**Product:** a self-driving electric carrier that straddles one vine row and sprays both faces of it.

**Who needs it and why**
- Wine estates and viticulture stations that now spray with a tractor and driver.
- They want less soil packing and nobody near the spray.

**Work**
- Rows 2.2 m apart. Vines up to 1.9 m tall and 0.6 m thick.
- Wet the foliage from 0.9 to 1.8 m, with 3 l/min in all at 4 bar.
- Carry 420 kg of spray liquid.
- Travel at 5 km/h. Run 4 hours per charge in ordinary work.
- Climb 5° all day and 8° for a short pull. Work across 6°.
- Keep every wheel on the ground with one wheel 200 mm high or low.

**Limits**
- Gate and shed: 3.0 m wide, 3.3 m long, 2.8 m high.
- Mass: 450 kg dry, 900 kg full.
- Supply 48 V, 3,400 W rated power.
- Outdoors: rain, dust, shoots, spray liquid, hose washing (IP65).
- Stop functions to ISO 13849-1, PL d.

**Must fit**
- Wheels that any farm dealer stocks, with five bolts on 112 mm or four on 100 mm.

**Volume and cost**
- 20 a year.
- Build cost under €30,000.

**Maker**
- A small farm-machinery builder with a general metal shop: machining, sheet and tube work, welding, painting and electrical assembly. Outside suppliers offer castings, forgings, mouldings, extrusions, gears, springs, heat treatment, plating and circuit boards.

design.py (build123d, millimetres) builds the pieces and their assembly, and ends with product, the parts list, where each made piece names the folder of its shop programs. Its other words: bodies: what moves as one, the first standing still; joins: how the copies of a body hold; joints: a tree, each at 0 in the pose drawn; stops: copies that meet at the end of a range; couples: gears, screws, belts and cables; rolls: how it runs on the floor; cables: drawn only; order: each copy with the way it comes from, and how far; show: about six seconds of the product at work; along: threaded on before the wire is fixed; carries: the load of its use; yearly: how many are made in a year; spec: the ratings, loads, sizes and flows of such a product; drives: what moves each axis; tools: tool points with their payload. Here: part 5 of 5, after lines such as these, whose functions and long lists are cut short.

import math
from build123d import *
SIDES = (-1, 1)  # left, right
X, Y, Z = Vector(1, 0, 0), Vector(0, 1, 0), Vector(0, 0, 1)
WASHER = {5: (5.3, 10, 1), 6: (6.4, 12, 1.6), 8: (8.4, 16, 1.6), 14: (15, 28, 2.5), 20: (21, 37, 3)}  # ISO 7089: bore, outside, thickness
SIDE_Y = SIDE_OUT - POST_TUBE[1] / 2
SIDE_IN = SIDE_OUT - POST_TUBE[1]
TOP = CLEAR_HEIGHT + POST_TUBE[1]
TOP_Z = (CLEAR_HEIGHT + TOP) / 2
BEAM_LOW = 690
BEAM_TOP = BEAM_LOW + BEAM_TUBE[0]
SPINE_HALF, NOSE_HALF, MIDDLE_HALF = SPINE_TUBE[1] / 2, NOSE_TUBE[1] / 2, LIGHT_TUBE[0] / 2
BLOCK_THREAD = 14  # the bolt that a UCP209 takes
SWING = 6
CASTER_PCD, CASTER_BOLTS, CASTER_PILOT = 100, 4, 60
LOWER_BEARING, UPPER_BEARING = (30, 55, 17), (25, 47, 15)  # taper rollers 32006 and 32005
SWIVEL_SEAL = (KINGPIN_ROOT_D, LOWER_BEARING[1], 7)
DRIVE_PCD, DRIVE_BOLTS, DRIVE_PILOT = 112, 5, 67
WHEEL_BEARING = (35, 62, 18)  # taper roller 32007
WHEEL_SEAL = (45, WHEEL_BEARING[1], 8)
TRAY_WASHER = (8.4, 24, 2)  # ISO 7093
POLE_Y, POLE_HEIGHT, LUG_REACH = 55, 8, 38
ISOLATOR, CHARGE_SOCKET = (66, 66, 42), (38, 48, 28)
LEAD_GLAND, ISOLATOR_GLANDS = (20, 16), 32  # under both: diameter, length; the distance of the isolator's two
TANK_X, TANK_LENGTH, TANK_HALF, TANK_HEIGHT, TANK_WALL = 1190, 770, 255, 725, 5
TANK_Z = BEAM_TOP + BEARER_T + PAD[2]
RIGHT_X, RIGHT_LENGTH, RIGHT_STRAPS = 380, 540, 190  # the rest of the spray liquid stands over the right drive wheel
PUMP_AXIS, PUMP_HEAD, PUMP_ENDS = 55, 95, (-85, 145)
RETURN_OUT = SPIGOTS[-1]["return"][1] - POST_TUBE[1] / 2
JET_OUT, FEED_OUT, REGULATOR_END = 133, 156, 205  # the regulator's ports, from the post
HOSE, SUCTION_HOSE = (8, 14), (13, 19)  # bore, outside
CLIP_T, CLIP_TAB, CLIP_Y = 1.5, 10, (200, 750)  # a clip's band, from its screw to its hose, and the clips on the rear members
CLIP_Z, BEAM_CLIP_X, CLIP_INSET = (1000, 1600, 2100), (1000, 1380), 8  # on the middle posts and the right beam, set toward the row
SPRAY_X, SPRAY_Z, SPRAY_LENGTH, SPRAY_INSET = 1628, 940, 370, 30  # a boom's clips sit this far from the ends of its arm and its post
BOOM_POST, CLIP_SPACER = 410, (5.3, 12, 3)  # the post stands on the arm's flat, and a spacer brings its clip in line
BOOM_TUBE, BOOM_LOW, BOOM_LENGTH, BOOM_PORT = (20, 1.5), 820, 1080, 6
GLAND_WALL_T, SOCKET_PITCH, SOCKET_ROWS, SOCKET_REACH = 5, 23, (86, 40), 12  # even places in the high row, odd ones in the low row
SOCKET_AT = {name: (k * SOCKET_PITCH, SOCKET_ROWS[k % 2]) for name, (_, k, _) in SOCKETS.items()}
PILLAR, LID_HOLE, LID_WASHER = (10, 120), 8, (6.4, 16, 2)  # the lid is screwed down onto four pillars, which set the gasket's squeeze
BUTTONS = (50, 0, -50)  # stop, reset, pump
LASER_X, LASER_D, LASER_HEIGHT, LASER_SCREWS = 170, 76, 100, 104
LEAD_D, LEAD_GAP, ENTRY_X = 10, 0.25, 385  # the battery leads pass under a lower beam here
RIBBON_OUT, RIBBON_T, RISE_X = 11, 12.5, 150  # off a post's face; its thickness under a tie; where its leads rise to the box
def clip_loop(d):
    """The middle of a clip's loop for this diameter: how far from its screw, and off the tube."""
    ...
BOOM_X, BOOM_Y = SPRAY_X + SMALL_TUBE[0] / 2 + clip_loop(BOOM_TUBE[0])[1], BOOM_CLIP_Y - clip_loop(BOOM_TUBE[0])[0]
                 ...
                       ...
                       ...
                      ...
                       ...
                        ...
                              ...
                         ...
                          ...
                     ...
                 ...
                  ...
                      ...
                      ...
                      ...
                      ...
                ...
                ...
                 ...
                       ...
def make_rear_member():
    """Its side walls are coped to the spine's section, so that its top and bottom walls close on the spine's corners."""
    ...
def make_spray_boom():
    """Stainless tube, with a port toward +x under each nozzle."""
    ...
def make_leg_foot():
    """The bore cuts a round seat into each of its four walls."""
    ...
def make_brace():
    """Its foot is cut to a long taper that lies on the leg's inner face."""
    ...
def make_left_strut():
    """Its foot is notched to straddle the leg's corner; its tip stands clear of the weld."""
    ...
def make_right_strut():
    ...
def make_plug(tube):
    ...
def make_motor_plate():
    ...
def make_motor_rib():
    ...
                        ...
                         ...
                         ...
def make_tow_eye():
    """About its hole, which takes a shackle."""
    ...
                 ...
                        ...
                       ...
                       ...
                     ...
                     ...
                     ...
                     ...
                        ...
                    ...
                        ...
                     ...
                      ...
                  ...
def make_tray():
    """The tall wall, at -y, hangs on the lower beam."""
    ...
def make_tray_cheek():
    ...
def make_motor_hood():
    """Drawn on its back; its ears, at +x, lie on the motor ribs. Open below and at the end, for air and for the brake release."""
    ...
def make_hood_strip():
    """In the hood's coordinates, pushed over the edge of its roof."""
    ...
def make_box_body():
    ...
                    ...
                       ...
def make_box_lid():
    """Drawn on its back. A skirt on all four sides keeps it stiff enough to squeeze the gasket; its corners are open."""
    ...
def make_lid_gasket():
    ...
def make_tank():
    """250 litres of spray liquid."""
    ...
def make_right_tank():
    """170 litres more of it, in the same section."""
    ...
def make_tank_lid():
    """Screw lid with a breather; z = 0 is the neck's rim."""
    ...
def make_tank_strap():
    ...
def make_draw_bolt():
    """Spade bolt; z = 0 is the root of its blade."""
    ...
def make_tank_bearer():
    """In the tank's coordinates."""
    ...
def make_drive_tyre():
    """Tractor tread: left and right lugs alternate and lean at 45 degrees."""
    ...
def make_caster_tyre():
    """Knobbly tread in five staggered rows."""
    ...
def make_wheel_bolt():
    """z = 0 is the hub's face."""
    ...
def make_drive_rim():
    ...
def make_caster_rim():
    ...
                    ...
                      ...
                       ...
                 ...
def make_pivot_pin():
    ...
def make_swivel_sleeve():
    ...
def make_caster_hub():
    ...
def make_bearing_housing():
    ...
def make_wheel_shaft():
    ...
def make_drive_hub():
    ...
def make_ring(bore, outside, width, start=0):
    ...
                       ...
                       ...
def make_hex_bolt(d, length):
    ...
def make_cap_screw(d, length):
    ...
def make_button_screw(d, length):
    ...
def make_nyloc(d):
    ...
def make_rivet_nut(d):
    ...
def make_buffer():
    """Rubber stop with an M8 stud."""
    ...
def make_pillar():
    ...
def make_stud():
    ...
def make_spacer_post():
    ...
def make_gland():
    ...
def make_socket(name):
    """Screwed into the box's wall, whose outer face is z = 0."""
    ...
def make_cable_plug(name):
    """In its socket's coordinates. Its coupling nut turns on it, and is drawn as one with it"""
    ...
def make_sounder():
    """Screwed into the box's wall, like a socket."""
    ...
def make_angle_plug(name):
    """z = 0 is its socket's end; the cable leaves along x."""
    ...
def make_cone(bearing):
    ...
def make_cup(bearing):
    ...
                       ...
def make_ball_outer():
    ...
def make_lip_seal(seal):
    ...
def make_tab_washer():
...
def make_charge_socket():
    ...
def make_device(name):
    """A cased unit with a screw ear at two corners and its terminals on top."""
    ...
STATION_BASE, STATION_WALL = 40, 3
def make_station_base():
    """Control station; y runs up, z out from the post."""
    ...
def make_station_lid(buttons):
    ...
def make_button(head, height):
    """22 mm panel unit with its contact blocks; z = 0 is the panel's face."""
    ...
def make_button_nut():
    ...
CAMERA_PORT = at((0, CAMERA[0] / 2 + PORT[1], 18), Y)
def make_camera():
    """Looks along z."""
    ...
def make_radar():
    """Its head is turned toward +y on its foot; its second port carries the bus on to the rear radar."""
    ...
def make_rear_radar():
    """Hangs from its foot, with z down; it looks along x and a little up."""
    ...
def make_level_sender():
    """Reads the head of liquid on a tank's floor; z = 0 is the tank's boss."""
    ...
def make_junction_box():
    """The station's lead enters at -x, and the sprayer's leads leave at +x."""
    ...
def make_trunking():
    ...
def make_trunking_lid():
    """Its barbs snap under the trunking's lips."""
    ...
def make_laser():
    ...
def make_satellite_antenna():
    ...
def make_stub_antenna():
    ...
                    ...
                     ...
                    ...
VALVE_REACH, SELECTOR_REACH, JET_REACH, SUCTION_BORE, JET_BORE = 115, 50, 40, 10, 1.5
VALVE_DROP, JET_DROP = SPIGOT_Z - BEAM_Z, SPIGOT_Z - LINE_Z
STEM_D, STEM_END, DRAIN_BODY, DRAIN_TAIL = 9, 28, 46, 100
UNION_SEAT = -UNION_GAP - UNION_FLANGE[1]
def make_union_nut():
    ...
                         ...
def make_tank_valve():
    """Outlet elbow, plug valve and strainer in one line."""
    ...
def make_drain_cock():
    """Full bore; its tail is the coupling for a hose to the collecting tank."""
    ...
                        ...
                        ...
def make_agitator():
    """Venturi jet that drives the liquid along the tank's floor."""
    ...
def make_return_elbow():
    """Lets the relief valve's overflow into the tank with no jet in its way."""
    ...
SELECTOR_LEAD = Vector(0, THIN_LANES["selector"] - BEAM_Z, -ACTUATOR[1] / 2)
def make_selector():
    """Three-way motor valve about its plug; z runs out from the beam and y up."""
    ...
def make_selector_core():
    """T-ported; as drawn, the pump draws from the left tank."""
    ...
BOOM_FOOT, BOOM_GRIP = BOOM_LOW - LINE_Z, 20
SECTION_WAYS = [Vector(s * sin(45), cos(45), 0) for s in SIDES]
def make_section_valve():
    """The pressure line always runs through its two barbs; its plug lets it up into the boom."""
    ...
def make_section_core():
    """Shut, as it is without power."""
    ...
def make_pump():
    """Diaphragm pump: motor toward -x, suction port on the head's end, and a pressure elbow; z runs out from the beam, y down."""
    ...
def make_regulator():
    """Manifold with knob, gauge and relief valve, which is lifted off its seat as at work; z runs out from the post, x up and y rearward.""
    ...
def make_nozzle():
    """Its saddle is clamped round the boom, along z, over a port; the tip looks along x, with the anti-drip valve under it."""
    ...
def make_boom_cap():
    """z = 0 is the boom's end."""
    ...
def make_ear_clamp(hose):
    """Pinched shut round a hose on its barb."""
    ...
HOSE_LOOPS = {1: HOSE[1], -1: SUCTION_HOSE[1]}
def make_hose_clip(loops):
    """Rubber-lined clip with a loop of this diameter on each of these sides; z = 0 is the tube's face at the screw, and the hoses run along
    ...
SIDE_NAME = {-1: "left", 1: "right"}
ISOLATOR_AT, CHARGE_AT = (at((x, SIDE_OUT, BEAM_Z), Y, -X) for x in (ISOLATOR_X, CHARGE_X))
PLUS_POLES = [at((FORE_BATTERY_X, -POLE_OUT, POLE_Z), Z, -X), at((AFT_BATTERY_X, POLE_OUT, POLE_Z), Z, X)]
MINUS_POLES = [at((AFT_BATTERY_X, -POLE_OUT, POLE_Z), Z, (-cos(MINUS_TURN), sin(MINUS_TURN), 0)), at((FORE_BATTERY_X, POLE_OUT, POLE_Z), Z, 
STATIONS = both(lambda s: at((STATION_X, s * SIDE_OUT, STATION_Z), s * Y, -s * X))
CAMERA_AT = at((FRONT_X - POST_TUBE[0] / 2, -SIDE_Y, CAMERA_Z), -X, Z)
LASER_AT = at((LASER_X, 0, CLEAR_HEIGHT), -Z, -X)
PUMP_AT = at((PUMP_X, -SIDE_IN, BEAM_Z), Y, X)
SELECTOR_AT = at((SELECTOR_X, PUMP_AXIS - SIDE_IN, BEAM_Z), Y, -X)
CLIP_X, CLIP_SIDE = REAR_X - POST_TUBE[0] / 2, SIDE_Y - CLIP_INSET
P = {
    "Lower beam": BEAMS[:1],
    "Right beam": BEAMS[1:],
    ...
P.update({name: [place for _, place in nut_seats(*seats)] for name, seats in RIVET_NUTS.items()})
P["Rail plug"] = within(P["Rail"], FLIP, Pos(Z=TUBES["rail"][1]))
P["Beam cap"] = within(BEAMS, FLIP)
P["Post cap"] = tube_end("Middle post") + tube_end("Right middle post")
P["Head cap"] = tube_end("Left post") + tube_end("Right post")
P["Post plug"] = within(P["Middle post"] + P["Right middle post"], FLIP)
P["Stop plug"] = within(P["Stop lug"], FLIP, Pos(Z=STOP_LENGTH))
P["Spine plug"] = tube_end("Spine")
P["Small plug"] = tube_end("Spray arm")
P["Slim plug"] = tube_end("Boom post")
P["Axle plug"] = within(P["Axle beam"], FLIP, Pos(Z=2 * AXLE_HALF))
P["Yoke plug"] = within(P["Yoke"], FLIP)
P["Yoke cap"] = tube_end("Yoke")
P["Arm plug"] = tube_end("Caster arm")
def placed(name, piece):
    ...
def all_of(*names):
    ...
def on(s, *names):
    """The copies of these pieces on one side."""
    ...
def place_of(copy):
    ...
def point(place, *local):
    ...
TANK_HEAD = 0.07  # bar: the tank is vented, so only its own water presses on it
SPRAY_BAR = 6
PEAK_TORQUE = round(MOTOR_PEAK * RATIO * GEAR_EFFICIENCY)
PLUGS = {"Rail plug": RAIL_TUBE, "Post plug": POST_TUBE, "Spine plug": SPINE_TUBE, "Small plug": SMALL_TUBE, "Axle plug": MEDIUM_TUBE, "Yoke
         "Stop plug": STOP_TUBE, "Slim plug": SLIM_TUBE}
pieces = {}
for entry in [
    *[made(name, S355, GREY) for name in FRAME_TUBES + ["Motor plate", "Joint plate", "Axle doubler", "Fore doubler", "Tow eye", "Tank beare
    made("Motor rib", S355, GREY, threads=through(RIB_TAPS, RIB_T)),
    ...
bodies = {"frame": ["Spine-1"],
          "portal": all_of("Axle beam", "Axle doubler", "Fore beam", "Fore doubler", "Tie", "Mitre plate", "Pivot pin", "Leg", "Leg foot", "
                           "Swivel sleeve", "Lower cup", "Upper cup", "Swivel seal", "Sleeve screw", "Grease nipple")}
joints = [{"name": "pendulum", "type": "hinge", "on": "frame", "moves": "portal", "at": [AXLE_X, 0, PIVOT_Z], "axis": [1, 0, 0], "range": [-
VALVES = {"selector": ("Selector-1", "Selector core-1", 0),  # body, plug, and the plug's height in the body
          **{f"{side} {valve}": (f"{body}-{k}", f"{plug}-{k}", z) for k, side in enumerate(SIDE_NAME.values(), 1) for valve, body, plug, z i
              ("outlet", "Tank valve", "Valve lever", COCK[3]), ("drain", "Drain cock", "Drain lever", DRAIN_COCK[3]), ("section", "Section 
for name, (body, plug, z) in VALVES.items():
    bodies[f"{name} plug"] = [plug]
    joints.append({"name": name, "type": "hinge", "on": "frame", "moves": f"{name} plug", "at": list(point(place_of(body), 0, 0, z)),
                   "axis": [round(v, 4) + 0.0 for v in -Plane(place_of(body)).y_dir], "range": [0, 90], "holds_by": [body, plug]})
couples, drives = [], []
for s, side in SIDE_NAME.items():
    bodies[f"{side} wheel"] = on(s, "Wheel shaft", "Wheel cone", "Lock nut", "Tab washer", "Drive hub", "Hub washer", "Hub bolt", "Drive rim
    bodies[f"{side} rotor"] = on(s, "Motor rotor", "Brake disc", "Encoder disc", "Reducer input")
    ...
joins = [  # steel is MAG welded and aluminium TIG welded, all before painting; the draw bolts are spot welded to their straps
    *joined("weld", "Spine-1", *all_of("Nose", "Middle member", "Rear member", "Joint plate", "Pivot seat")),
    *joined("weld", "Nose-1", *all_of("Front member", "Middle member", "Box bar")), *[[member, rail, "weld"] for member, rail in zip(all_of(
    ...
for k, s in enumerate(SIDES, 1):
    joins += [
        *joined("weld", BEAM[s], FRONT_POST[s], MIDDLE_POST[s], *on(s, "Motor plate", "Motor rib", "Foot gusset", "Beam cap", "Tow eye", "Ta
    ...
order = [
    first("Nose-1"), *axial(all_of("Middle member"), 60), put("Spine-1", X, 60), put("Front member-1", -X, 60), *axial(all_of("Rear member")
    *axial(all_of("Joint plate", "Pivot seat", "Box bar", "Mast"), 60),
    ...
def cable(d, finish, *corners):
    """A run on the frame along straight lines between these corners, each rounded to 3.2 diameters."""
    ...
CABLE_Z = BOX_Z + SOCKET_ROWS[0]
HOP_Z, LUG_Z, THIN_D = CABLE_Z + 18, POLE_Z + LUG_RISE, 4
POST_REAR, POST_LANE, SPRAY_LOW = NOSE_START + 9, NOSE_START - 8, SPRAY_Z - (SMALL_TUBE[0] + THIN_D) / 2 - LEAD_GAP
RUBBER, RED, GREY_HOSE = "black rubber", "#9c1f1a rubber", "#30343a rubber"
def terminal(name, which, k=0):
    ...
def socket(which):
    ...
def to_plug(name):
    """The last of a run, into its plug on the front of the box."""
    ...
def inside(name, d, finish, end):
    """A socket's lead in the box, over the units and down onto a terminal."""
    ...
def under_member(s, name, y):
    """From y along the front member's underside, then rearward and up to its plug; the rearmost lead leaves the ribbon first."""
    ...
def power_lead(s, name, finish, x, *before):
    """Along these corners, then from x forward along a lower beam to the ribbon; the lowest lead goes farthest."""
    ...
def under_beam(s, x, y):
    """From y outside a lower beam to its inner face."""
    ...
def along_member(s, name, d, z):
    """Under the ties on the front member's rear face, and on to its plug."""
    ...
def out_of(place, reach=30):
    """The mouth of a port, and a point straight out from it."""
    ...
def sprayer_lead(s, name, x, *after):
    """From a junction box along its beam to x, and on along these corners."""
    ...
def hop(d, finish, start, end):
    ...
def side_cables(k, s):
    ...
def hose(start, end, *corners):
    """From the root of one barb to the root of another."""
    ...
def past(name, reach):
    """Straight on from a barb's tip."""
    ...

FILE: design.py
def in_clip(loop):
    """A hose's x on a middle post, its y on a post or the right beam, and its z on that beam; loop is 1 for the pressure hose, -1 for the suction hose."""
    reach, rise = clip_loop(HOSE_LOOPS[loop])
    return Vector(CLIP_X - rise, CLIP_SIDE - loop * reach, BEAM_TOP + rise)


def over_row(s, loop, low):
    """From height low through the clips on a middle post and a rear member, and up toward the spine's top."""
    (x, y, _), z = in_clip(loop), TOP_Z - loop * clip_loop(HOSE_LOOPS[loop])[0]
    return [(x, s * y, low), (x, s * y, z), (x, s * (CLIP_Y[0] - 35), z), (x, s * (2 * SPINE_HALF - 5 * loop), TOP + 25 - 11 * loop)]


def pressure_riser(s, port):
    """From a section valve's forward barb along its spray arm to the post."""
    return [past(port, 46), (in_clip(1).X, s * BOOM_Y, SPRAY_Z), *over_row(s, 1, SPRAY_Z)]


stop, reset, switch = (point(STATIONS[0], 0, y, STATION_BASE / 2) for y in BUTTONS)
laser_port, stub_foot, dish = point(LASER_AT, 0, LASER_D / 2 + 12, 25), point(P["Stub antenna"][0], 14, 0, 4.5), point(P["Satellite antenna"][0], 28, 0, 8.4)
(left_plus, right_plus), (left_minus, right_minus) = ([point(pole, LUG_REACH, 0, LUG_RISE) for pole in poles] for poles in (PLUS_POLES, MINUS_POLES))
beside, pump_lead, selector_lead = point(MINUS_POLES[0], LUG_REACH + 35, 0, LUG_RISE), point(PUMP_AT, PUMP_ENDS[0], 0, PUMP_AXIS), point(SELECTOR_AT, *SELECTOR_LEAD)
switched, live = (point(ISOLATOR_AT, *gland_tip(ISOLATOR, s * ISOLATOR_GLANDS / 2)) for s in SIDES)
charge, sounder = point(CHARGE_AT, *gland_tip(CHARGE_SOCKET)), point(P["Sounder"][0], 0, 0, -SOCKET_REACH)
pressure, suction, suction_turn = in_clip(1), in_clip(-1), past("selector right", 80)

# Supply rails, and what each one feeds:
#  48 V, 71 A lasting, 125 A peak: four 12.8 V 80 Ah batteries with 150 A BMS in series, two a side, with a 125 A fuse on each pair; 25 mm2 cables.
#    right plus -> isolator -> distribution block -> two contactors in series -> both motor controllers (10 mm2); right minus and left plus meet on the middle stud; left minus is 0 V.
#    The charge socket reaches plus and 0 V through a fused way of the distribution block (2 x 6 mm2); the charger stops at 90 %, which leaves room for braking downhill.
#  Motors, 37 A rated, 59 A peak: one controller each, set to draw at most 1540 W (32 A) for long, by the motor cable (3 x 6 mm2). Brake and encoder: the same controller, by the signal cable.
#  Pump, 4.6 A, and 6 A at most as it starts: 48 V from behind the contactors, through its own 10 A fuse and the pump cable, which also brings its run signal from the board.
#  24 V, 3.7 A of the converter's 10 A: converter, on the block's second fused way -> board. The board feeds the three motor valves (0.2 A each, by the station cables and junction boxes),
#    the safety controller with radars, senders, sounder and contactor coils, and the computer (and through it router, laser and camera).
#  Stop buttons, one on each front post, and the four radars: two channels each, to the safety controller. It opens both contactors, takes the torque off both motor
#    controllers, whose brakes then close, and drops the board's relay, so that the booms shut. It restarts only on the reset button's release, and only if both mirror contacts have closed.
#  Both encoders and both brake release switches also reach the safety controller, by the signal cables. It gives no torque while a release is latched, and sounds the sounder.
#    From the encoders it knows speed and direction: it stops the drives over 1.7 m/s forward, and when a caster moves at over 0.3 m/s backward or sideways.
#  Front radars: 45 degrees wide and turned 10 outward, they guard 1.6 m ahead, from 620 to 1830 off the row's middle: both wheels' paths, and neither leaf wall.
#  Rear radars, on the front radars' bus: while a caster backs up or swings tightly they guard a corridor 1.8 m long behind and beside it, out to 1830 off the row's middle
#    and so short of the next row; its own leg and tyre are taught as background. The sounder warns before and during such a move.
#  Level senders: to the safety controller, by junction box and station cable. The computer keeps both tanks at one level with the selector, and the safety controller
#    gives the drives no torque while the levels differ by more than a tenth of the tanks' height; the pump can still even them out.
#  Pump switch: the board's input, by the left station cable. With the booms shut it runs the pump for mixing.
#  CAN: computer -> board -> safety controller, and left controller -> right controller. Laser and router: Ethernet. Camera: USB. Both antennas: coaxial cable to the router.
#  Every lead to the box ends in a plug, with a key of its own on all but the two antenna leads. It is laid on from the side, under ties and the trunking's lid, and passes through no hole.
cables = [
    *[run for k, s in enumerate(SIDES) for run in side_cables(k, s)],
    power_lead(-1, "Left plus", RED, ENTRY_X, left_plus, *under_beam(-1, ENTRY_X, left_plus.Y)),
    power_lead(-1, "Left minus", RUBBER, ENTRY_X + 20, left_minus, beside, *under_beam(-1, ENTRY_X + 20, beside.Y)),
    power_lead(-1, "Pump", RUBBER, pump_lead.X - 160, pump_lead, pump_lead - X * 50),
    power_lead(1, "Right minus", RUBBER, ENTRY_X, right_minus, *under_beam(1, ENTRY_X, right_minus.Y)),
    cable(LEAD_D, RED, right_plus, (live.X, right_plus.Y, LUG_Z), (live.X, live.Y, LUG_Z), live),
    power_lead(1, "Right plus", RED, switched.X, switched, *under_beam(1, switched.X, switched.Y)),
    power_lead(1, "Charge line", RUBBER, charge.X, charge, *under_beam(1, charge.X, charge.Y)),
    sprayer_lead(-1, "selector", selector_lead.X, selector_lead),
    cable(5, RUBBER, *out_of(CAMERA_AT * CAMERA_PORT), *under_member(-1, "Camera", SIDE_IN - 100)),
    cable(3, RUBBER, stop - Z * 10.5, reset + Z * 10.5), cable(3, RUBBER, reset - Z * 10.5, switch + Z * 10.5),
    cable(6, RUBBER, laser_port, laser_port + Y * 22, (LASER_X, laser_port.Y + 22, TOP_Z - 15), (RISE_X, SOCKET_AT["Laser"][0], TOP + 15), *to_plug("Laser")),
    cable(5, RUBBER, stub_foot, (POST_REAR + 10, stub_foot.Y, stub_foot.Z), (POST_REAR + 10, -SIDE_IN + 20, stub_foot.Z), *along_member(-1, "Antenna", 5, TOP_Z + 5)),
    cable(5, RUBBER, dish, (dish.X, dish.Y, CABLE_Z + 20), *to_plug("Satellite")),
    inside("Charge line", 10, RUBBER, terminal("Distribution block", "charge")),
    inside("Pump", 4, RED, terminal("Pump fuse", "out")), inside("Pump", 4, RUBBER, terminal("Distribution block", "minus")), inside("Pump", 3, RUBBER, socket("pump")),
    *[inside(name.capitalize(), 5, RUBBER, terminal(unit, name)) for unit, names in (("Computer", ("camera", "laser")), ("Router", ("antenna", "satellite"))) for name in names],
    cable(4, RUBBER, sounder, sounder + X * 35, terminal("Safety controller", "sounder") + Z * (CABLE_Z - terminal("Safety controller", "sounder").Z), terminal("Safety controller", "sounder")),
    hop(LEAD_D, RED, terminal("Distribution block", "plus"), terminal("Contactor", "in", 0)),
    hop(LEAD_D, RED, terminal("Contactor", "out", 0), terminal("Contactor", "in", 1)),
    hop(4, RED, terminal("Contactor", "out", 1), terminal("Pump fuse", "in")),
    hop(6, RUBBER, terminal("Distribution block", "converter"), terminal("Converter", "in")),
    hop(6, RUBBER, terminal("Converter", "out"), socket("supply")),
    hop(4, RUBBER, socket("safety"), terminal("Safety controller", "board")),
    hop(4, RUBBER, socket("drives"), terminal("Motor controller", "can in", 0)),
    hop(4, RUBBER, terminal("Motor controller", "can out", 0), terminal("Motor controller", "can in", 1)),
    hop(6, RUBBER, socket("computer"), terminal("Computer", "board")),
    hop(5, RUBBER, terminal("Computer", "router"), terminal("Router", "computer")),
    # hoses: either tank -> selector -> pump -> regulator -> left agitator, and through both section valves -> right agitator. The relief valve spills freely into the left tank.
    # Of the pump's 10 l/min, nozzles and agitators take 3.8 at 1 bar, 7.5 at 4 bar and 9.2 at 6 bar. The right side's two hoses cross the row in twin clips.
    hose("left outlet", "selector left"), hose("selector out", "pump in"), hose("pump out", "feed"), hose("return", "tank return"), hose("booms", "left section in"),
    hose("left jet", "jet", past("left jet", 15), past("left jet", 85) + Y * (JET_OUT - RETURN_OUT)),
    hose("left section on", "right section in", *pressure_riser(-1, "left section on"), *pressure_riser(1, "right section in")[::-1]),
    hose("right section on", "right jet", past("right section on", 160), (BEAM_CLIP_X[1] + 100, pressure.Y, pressure.Z), (BEAM_CLIP_X[0] - 40, pressure.Y, pressure.Z),
         (BEAM_CLIP_X[0] - 160, SIDE_IN - 80, pressure.Z), past("right jet", 190)),
    hose("selector right", "right outlet", suction_turn, (suction.X, suction_turn.Y, BEAM_LOW + 15), (suction.X, suction_turn.Y, BEAM_TOP + 26), *over_row(-1, -1, BEAM_TOP + 26),
         *over_row(1, -1, suction.Z)[::-1], (BEAM_CLIP_X[0] - 70, suction.Y, suction.Z), (BEAM_CLIP_X[0] - 200, SIDE_IN - 40, suction.Z), past("right outlet", 215)),
]


def flow(joint, start, end, opened, bar, bore):
    """Through a valve, between two points in its body."""
    place = place_of(VALVES[joint][0])
    return {"of": "water", "bar": bar, "in": list(point(place, *start)), "out": list(point(place, *end)), "open": {joint: opened}, "shut": {joint: 90 - opened}, "bore": bore}


flows = [flow("selector", way * (SELECTOR_REACH - 3), X * (SELECTOR_REACH - 3), opened, TANK_HEAD, 8) for way, opened in ((-X, 0), (Z, 90))]
for side in SIDE_NAME.values():
    flows += [flow(f"{side} outlet", Z * UNION_SEAT, (3 - VALVE_REACH, 0, -VALVE_DROP), 0, TANK_HEAD, 8), flow(f"{side} drain", Z * UNION_SEAT, Z * (3 - DRAIN_TAIL), 90, TANK_HEAD, 16),
              flow(f"{side} section", SECTION_WAYS[0] * (JET_REACH - 3), Z * (BOOM_FOOT - 2), 90, SPRAY_BAR, 5)]

if __name__ == "__main__":
    assembly = Compound(children=[
        *placed("Lower beam", make_lower_beam()),  # Lower beam
        *placed("Right beam", make_right_beam()),  # Right beam
        *placed("Left post", make_left_post()),  # Left post
        *placed("Right post", make_right_post()),  # Right post
        *placed("Middle post", make_middle_post()),  # Middle post
        *placed("Right middle post", make_right_middle_post()),  # Right middle post
        *placed("Rail", make_rail()),  # Rail
        *placed("Front member", make_front_member()),  # Front member
        *placed("Middle member", make_middle_member()),  # Middle member
        *placed("Rear member", make_rear_member()),  # Rear member
        *placed("Joint plate", make_joint_plate()),  # Joint plate
        *placed("Nose", make_nose()),  # Nose
        *placed("Spine", make_spine()),  # Spine
        *placed("Knee", make_knee()),  # Knee
        *placed("Foot gusset", make_foot_gusset()),  # Foot gusset
        *placed("Motor plate", make_motor_plate()),  # Motor plate
        *placed("Motor rib", make_motor_rib()),  # Motor rib
        *placed("Motor hood", make_motor_hood()),  # Motor hood
        *placed("Hood strip", make_hood_strip()),  # Hood strip
        *placed("Hood screw", make_button_screw(6, 10)),  # Hood screw
        *placed("Tow eye", make_tow_eye()),  # Tow eye
        *placed("Stop lug", make_stop_lug()),  # Stop lug
        *placed("Stop buffer", make_buffer()),  # Stop buffer
        *placed("Spray arm", make_spray_arm()),  # Spray arm
        *placed("Boom post", make_boom_post()),  # Boom post
        *placed("Pivot seat", make_pivot_seat()),  # Pivot seat
        *placed("Box bar", make_box_bar()),  # Box bar
        *placed("Tank bearer", make_tank_bearer()),  # Tank bearer
        *placed("Mast", make_mast()),  # Mast
        *placed("Axle beam", make_axle_beam()),  # Axle beam
        *placed("Axle doubler", make_axle_doubler()),  # Axle doubler
        *placed("Fore beam", make_fore_beam()),  # Fore beam
        *placed("Fore doubler", make_fore_doubler()),  # Fore doubler
        *placed("Tie", make_tie()),  # Tie
        *placed("Mitre plate", make_mitre_plate()),  # Mitre plate
        *placed("Pivot pin", make_pivot_pin()),  # Pivot pin
        *placed("Leg", make_leg()),  # Leg
        *placed("Leg foot", make_leg_foot()),  # Leg foot
        *placed("Brace", make_brace()),  # Brace
        *placed("Left strut", make_left_strut()),  # Left strut
        *placed("Right strut", make_right_strut()),  # Right strut
        *placed("Block housing", make_block_housing()),  # Block housing
        *placed("Block insert", make_block_insert()),  # Block insert
        *placed("Pin washer", make_pin_washer()),  # Pin washer
        *placed("Pin bolt", make_hex_bolt(10, 25)),  # Pin bolt
        *placed("Block washer", make_ring(*WASHER[BLOCK_THREAD])),  # Block washer
        *placed("Block bolt", make_hex_bolt(BLOCK_THREAD, 35)),  # Block bolt
        *placed("Yoke", make_yoke()),  # Yoke
        *placed("Kingpin", make_kingpin()),  # Kingpin
        *placed("Caster arm", make_caster_arm()),  # Caster arm
        *placed("Arm gusset", make_arm_gusset()),  # Arm gusset
        *placed("Stub axle", make_stub_axle()),  # Stub axle
        *placed("Swivel sleeve", make_swivel_sleeve()),  # Swivel sleeve
        *placed("Lower cone", make_cone(LOWER_BEARING)),  # Lower cone
        *placed("Lower cup", make_cup(LOWER_BEARING)),  # Lower cup
        *placed("Upper cone", make_cone(UPPER_BEARING)),  # Upper cone
        *placed("Upper cup", make_cup(UPPER_BEARING)),  # Upper cup
        *placed("Swivel seal", make_lip_seal(SWIVEL_SEAL)),  # Swivel seal

        *placed("Swivel washer", make_ring(*WASHER[20])),  # Swivel washer
        *placed("Swivel nut", make_nyloc(20)),  # Swivel nut
        *placed("Sleeve screw", make_button_screw(8, 12)),  # Sleeve screw
        *placed("Grease nipple", make_grease_nipple()),  # Grease nipple
        *placed("Caster hub", make_caster_hub()),  # Caster hub
        *placed("Hub inner ring", make_ball_inner()),  # Hub inner ring
        *placed("Hub outer ring", make_ball_outer()),  # Hub outer ring
        *placed("Hub spacer", make_hub_spacer()),  # Hub spacer
        *placed("Axle washer", make_ring(*WASHER[20])),  # Axle washer
        *placed("Axle nut", make_nyloc(20)),  # Axle nut
        *placed("Dust cap", make_dust_cap()),  # Dust cap
        *placed("Caster rim", make_caster_rim()),  # Caster rim
        *placed("Caster tyre", make_caster_tyre()),  # Caster tyre
        *placed("Caster bolt", make_wheel_bolt()),  # Caster bolt
        *placed("Bearing housing", make_bearing_housing()),  # Bearing housing
        *placed("Wheel shaft", make_wheel_shaft()),  # Wheel shaft
        *placed("Drive hub", make_drive_hub()),  # Drive hub
        *placed("Reducer case", make_reducer_case()),  # Reducer case
        *placed("Reducer output", make_reducer_output()),  # Reducer output
        *placed("Reducer input", make_reducer_input()),  # Reducer input
        *placed("Motor stator", make_motor_stator()),  # Motor stator
        *placed("Motor rotor", make_motor_rotor()),  # Motor rotor
        *placed("Brake magnet", make_brake_magnet()),  # Brake magnet
        *placed("Brake disc", make_brake_disc()),  # Brake disc
        *placed("Encoder", make_encoder()),  # Encoder
        *placed("Encoder disc", make_encoder_disc()),  # Encoder disc
        *placed("Motor cap", make_motor_cap()),  # Motor cap
        *placed("Brake lever", make_brake_lever()),  # Brake lever
        *placed("Brake switch", make_brake_switch()),  # Brake switch
        *placed("Motor plug", make_angle_plug("Motor plug")),  # Motor plug
        *placed("Encoder plug", make_angle_plug("Encoder plug")),  # Encoder plug
        *placed("Wheel cone", make_cone(WHEEL_BEARING)),  # Wheel cone
        *placed("Wheel cup", make_cup(WHEEL_BEARING)),  # Wheel cup
        *placed("Wheel seal", make_lip_seal(WHEEL_SEAL)),  # Wheel seal
        *placed("Tab washer", make_tab_washer()),  # Tab washer
        *placed("Lock nut", make_lock_nut()),  # Lock nut
        *placed("Mount bolt", make_hex_bolt(10, 40)),  # Mount bolt
        *placed("Motor screw", make_cap_screw(8, 25)),  # Motor screw
        *placed("Hub washer", make_hub_washer()),  # Hub washer
        *placed("Hub bolt", make_hex_bolt(12, 35)),  # Hub bolt
        *placed("Drive rim", make_drive_rim()),  # Drive rim
        *placed("Drive tyre", make_drive_tyre()),  # Drive tyre
        *placed("Wheel bolt", make_wheel_bolt()),  # Wheel bolt
        *placed("Tray", make_tray()),  # Tray
        *placed("Tray cheek", make_tray_cheek()),  # Tray cheek
        *placed("Tray washer", make_ring(*TRAY_WASHER)),  # Tray washer
        *placed("Tray bolt", make_hex_bolt(8, 20)),  # Tray bolt
        *placed("Battery pad", make_battery_pad()),  # Battery pad
        *placed("Isolator", make_isolator()),  # Isolator
        *placed("Charge socket", make_charge_socket()),  # Charge socket
        *placed("Switch screw", make_cap_screw(5, 12)),  # Switch screw
        *placed("Battery case", make_battery_case()),  # Battery case
        *placed("Battery cover", make_battery_cover()),  # Battery cover
        *placed("Lashing", make_lashing()),  # Lashing
        *placed("Pole fuse", make_pole_fuse()),  # Pole fuse
        *placed("Cable lug", make_cable_lug()),  # Cable lug
        *placed("Pole bolt", make_hex_bolt(8, 12)),  # Pole bolt
        *placed("Pole cap", make_pole_cap()),  # Pole cap
        *placed("Tank pad", make_tank_pad()),  # Tank pad
        *placed("Tank", make_tank()),  # Tank
        *placed("Right tank", make_right_tank()),  # Right tank
        *placed("Tank lid", make_tank_lid()),  # Tank lid
        *placed("Level sender", make_level_sender()),  # Level sender
        *placed("Tank strap", make_tank_strap()),  # Tank strap
        *placed("Strap nut", make_nyloc(8)),  # Strap nut
        *placed("Strap bolt", make_draw_bolt()),  # Strap bolt
        *placed("Strap washer", make_ring(*WASHER[8])),  # Strap washer
        *placed("Tank valve", make_tank_valve()),  # Tank valve
        *placed("Valve lever", make_valve_lever()),  # Valve lever
        *placed("Valve nut", make_union_nut()),  # Valve nut
        *placed("Drain cock", make_drain_cock()),  # Drain cock
        *placed("Drain lever", make_drain_lever()),  # Drain lever
        *placed("Drain nut", make_union_nut()),  # Drain nut
        *placed("Agitator", make_agitator()),  # Agitator
        *placed("Agitator nut", make_union_nut()),  # Agitator nut
        *placed("Return elbow", make_return_elbow()),  # Return elbow
        *placed("Return nut", make_union_nut()),  # Return nut
        *placed("Union gasket", make_union_gasket()),  # Union gasket
        *placed("Selector", make_selector()),  # Selector
        *placed("Selector core", make_selector_core()),  # Selector core
        *placed("Selector screw", make_cap_screw(5, 12)),  # Selector screw
        *placed("Regulator", make_regulator()),  # Regulator
        *placed("Regulator screw", make_cap_screw(5, 12)),  # Regulator screw
        *placed("Pump", make_pump()),  # Pump
        *placed("Pump screw", make_cap_screw(5, 12)),  # Pump screw
        *placed("Section valve", make_section_valve()),  # Section valve
        *placed("Section core", make_section_core()),  # Section core
        *placed("Spray boom", make_spray_boom()),  # Spray boom
        *placed("Boom cap", make_boom_cap()),  # Boom cap
        *placed("Nozzle", make_nozzle()),  # Nozzle
        *placed("Nozzle screw", make_cap_screw(4, 16)),  # Nozzle screw
        *placed("Hose clamp", make_ear_clamp(HOSE)),  # Hose clamp
        *placed("Suction clamp", make_ear_clamp(SUCTION_HOSE)),  # Suction clamp
        *placed("Hose clip", make_hose_clip(HOSE_LOOPS)),  # Hose clip
        *placed("Boom clip", make_hose_clip({1: BOOM_TUBE[0]})),  # Boom clip
        *placed("Clip spacer", make_ring(*CLIP_SPACER)),  # Clip spacer
        *placed("Clip screw", make_cap_screw(5, 12)),  # Clip screw
        *placed("Box body", make_box_body()),  # Box body
        *placed("Gland wall", make_gland_wall()),  # Gland wall
        *placed("Box end", make_box_end()),  # Box end
        *placed("Box lid", make_box_lid()),  # Box lid
        *placed("Lid gasket", make_lid_gasket()),  # Lid gasket
        *placed("Pillar", make_pillar()),  # Pillar
        *placed("Lid washer", make_ring(*LID_WASHER)),  # Lid washer
        *placed("Lid screw", make_button_screw(6, 16)),  # Lid screw
        *placed("Backplate", make_backplate()),  # Backplate
        *placed("Stud", make_stud()),  # Stud
        *placed("Stud washer", make_ring(*WASHER[6])),  # Stud washer
        *placed("Stud nut", make_nyloc(6)),  # Stud nut
        *placed("Motor controller", make_device("Motor controller")),  # Motor controller
        *placed("Contactor", make_device("Contactor")),  # Contactor
        *placed("Distribution block", make_device("Distribution block")),  # Distribution block
        *placed("Pump fuse", make_device("Pump fuse")),  # Pump fuse
        *placed("Converter", make_device("Converter")),  # Converter
        *placed("Computer", make_device("Computer")),  # Computer
        *placed("Router", make_device("Router")),  # Router
        *placed("Safety controller", make_device("Safety controller")),  # Safety controller
        *placed("Device screw", make_cap_screw(4, 8)),  # Device screw
        *placed("Spacer post", make_spacer_post()),  # Spacer post
        *placed("Board", make_board()),  # Board
        *placed("Board screw", make_cap_screw(3, 6)),  # Board screw
        *placed("Left plus socket", make_socket("Left plus")),  # Left plus socket
        *placed("Left plus plug", make_cable_plug("Left plus")),  # Left plus plug
        *placed("Left minus socket", make_socket("Left minus")),  # Left minus socket
        *placed("Left minus plug", make_cable_plug("Left minus")),  # Left minus plug
        *placed("Right minus socket", make_socket("Right minus")),  # Right minus socket
        *placed("Right minus plug", make_cable_plug("Right minus")),  # Right minus plug
        *placed("Right plus socket", make_socket("Right plus")),  # Right plus socket
        *placed("Right plus plug", make_cable_plug("Right plus")),  # Right plus plug
        *placed("Left motor socket", make_socket("Left motor")),  # Left motor socket
        *placed("Left motor plug", make_cable_plug("Left motor")),  # Left motor plug
        *placed("Right motor socket", make_socket("Right motor")),  # Right motor socket
        *placed("Right motor plug", make_cable_plug("Right motor")),  # Right motor plug
        *placed("Charge line socket", make_socket("Charge line")),  # Charge line socket
        *placed("Charge line plug", make_cable_plug("Charge line")),  # Charge line plug
        *placed("Pump socket", make_socket("Pump")),  # Pump socket
        *placed("Pump plug", make_cable_plug("Pump")),  # Pump plug
        *placed("Left signal socket", make_socket("Left signal")),  # Left signal socket
        *placed("Left signal plug", make_cable_plug("Left signal")),  # Left signal plug
        *placed("Right signal socket", make_socket("Right signal")),  # Right signal socket
        *placed("Right signal plug", make_cable_plug("Right signal")),  # Right signal plug
        *placed("Left station socket", make_socket("Left station")),  # Left station socket
        *placed("Left station plug", make_cable_plug("Left station")),  # Left station plug
        *placed("Right station socket", make_socket("Right station")),  # Right station socket
        *placed("Right station plug", make_cable_plug("Right station")),  # Right station plug
        *placed("Left radar socket", make_socket("Left radar")),  # Left radar socket
        *placed("Left radar plug", make_cable_plug("Left radar")),  # Left radar plug
        *placed("Right radar socket", make_socket("Right radar")),  # Right radar socket
        *placed("Right radar plug", make_cable_plug("Right radar")),  # Right radar plug
        *placed("Camera socket", make_socket("Camera")),  # Camera socket
        *placed("Camera plug", make_cable_plug("Camera")),  # Camera plug
        *placed("Laser socket", make_socket("Laser")),  # Laser socket
        *placed("Laser plug", make_cable_plug("Laser")),  # Laser plug
        *placed("Antenna socket", make_socket("Antenna")),  # Antenna socket
        *placed("Antenna plug", make_cable_plug("Antenna")),  # Antenna plug
        *placed("Satellite socket", make_socket("Satellite")),  # Satellite socket
        *placed("Satellite plug", make_cable_plug("Satellite")),  # Satellite plug
        *placed("Sounder", make_sounder()),  # Sounder
        *placed("Station base", make_station_base()),  # Station base
        *placed("Sealing washer", make_ring(*WASHER[5])),  # Sealing washer
        *placed("Station screw", make_cap_screw(5, 12)),  # Station screw
        *placed("Station gland", make_gland()),  # Station gland
        *placed("Station lid", make_station_lid(BUTTONS)),  # Station lid
        *placed("Stop lid", make_station_lid(BUTTONS[:1])),  # Stop lid
        *placed("Station lid screw", make_cap_screw(4, 16)),  # Station lid screw
        *placed("Stop button", make_button(40, 26)),  # Stop button
        *placed("Reset button", make_button(24, 17)),  # Reset button
        *placed("Pump switch", make_button(24, 17)),  # Pump switch
        *placed("Button nut", make_button_nut()),  # Button nut
        *placed("Radar", make_radar()),  # Radar
        *placed("Rear radar", make_rear_radar()),  # Rear radar
        *placed("Radar screw", make_cap_screw(5, 12)),  # Radar screw
        *placed("Camera", make_camera()),  # Camera
        *placed("Camera screw", make_cap_screw(5, 12)),  # Camera screw
        *placed("Laser", make_laser()),  # Laser
        *placed("Laser screw", make_cap_screw(5, 12)),  # Laser screw
        *placed("Satellite antenna", make_satellite_antenna()),  # Satellite antenna
        *placed("Stub antenna", make_stub_antenna()),  # Stub antenna
        *placed("Trunking", make_trunking()),  # Trunking
        *placed("Trunking lid", make_trunking_lid()),  # Trunking lid
        *placed("Trunking screw", make_button_screw(5, 12)),  # Trunking screw
        *placed("Junction box", make_junction_box()),  # Junction box
        *placed("Junction screw", make_cap_screw(5, 12)),  # Junction screw
        *placed("Top tie", make_top_tie()),  # Top tie
        *placed("Beam tie", make_beam_tie()),  # Beam tie
        *placed("Arm tie", make_arm_tie()),  # Arm tie
        *placed("Tray rivet nut", make_rivet_nut(8)),  # Tray rivet nut
        *placed("Pump rivet nut", make_rivet_nut(5)),  # Pump rivet nut
        *placed("Post rivet nut", make_rivet_nut(5)),  # Post rivet nut
        *placed("Laser rivet nut", make_rivet_nut(5)),  # Laser rivet nut
        *placed("Beam rivet nut", make_rivet_nut(5)),  # Beam rivet nut
        *placed("Clip rivet nut", make_rivet_nut(5)),  # Clip rivet nut
        *placed("Buffer rivet nut", make_rivet_nut(8)),  # Buffer rivet nut
        *placed("Rail plug", make_plug(PLUGS["Rail plug"])),  # Rail plug
        *placed("Beam cap", make_beam_cap()),  # Beam cap
        *placed("Post cap", make_post_cap()),  # Post cap
        *placed("Head cap", make_head_cap()),  # Head cap
        *placed("Post plug", make_plug(PLUGS["Post plug"])),  # Post plug
        *placed("Spine plug", make_plug(PLUGS["Spine plug"])),  # Spine plug
        *placed("Small plug", make_plug(PLUGS["Small plug"])),  # Small plug
        *placed("Slim plug", make_plug(PLUGS["Slim plug"])),  # Slim plug
        *placed("Axle plug", make_plug(PLUGS["Axle plug"])),  # Axle plug
        *placed("Yoke plug", make_plug(PLUGS["Yoke plug"])),  # Yoke plug
        *placed("Yoke cap", make_yoke_cap()),  # Yoke cap
        *placed("Arm plug", make_plug(PLUGS["Arm plug"])),  # Arm plug
        *placed("Stop plug", make_plug(PLUGS["Stop plug"])),  # Stop plug
    ])

product = {
    "name": "Vineyard straddle carrier with sprayer tank",
    "yearly": 20,
    "pieces": pieces,
    "bodies": bodies,
    "joins": joins,
    "joints": joints,
    "stops": [{"joint": "pendulum", "at": -s * SWING, "between": ["Fore beam-1", f"Stop buffer-{k}"]} for k, s in enumerate(SIDES, 1)],
    "couples": couples,
    "drives": drives,
    "rolls": {"along": [-1, 0, 0], "wheels": [[f"{side} {joint}", *on(s, tyre)] for s, side in SIDE_NAME.items() for joint, tyre in (("wheel", "Drive tyre"), ("caster wheel", "Caster tyre"))]},
    "tools": [{"on": "Tank-1", "at": [TANK_X, -SIDE_Y, TANK_Z + TANK_HEIGHT / 2], "payload_kg": 250},
              {"on": "Right tank-1", "at": [RIGHT_X, SIDE_Y, TANK_Z + TANK_HEIGHT / 2], "payload_kg": 170}],
    "carries": [{"on": on(-1, "Tank bearer"), "newtons": 2450}, {"on": on(1, "Tank bearer"), "newtons": 1670}],
    "cables": cables,
    "order": order,
    "show": [{"move": {"roll": 300, "left section": 90, "right section": 90}, "seconds": 0.5},  # the booms open
             {"move": {"roll": 1500, "selector": 90}, "seconds": 2},  # along the row
             {"move": {"roll": 2100, "left swivel": 20, "right swivel": 20}, "seconds": 1.2},  # steering
             {"move": {"roll": 2700, "left swivel": -20, "right swivel": -20}, "seconds": 1.2},
             {"move": {"roll": 3200, "left swivel": 0, "right swivel": 0, "left section": 0, "right section": 0}, "seconds": 1},
             {"move": {"roll": 2700, "left swivel": 180, "right swivel": -180}, "seconds": 1.5},  # backing up at the headland
             {"move": {"roll": 1500}, "seconds": 1.5}],
    "spec": {"grams": 391000, "size": [None, 2670, None], "volts": 48, "watts": 3400, "run_hours": 4,
             "mates": [["Drive hub-1", f"PCD {DRIVE_PCD}"], ["Caster hub-1", f"PCD {CASTER_PCD}"]],
             "loads": [*[{"in": tank, "bar": TANK_HEAD} for tank in all_of("Tank", "Right tank")], *[{"joint": f"{side} wheel", "newton_metres": PEAK_TORQUE} for side in SIDE_NAME.values()]],
             "flows": flows},
}
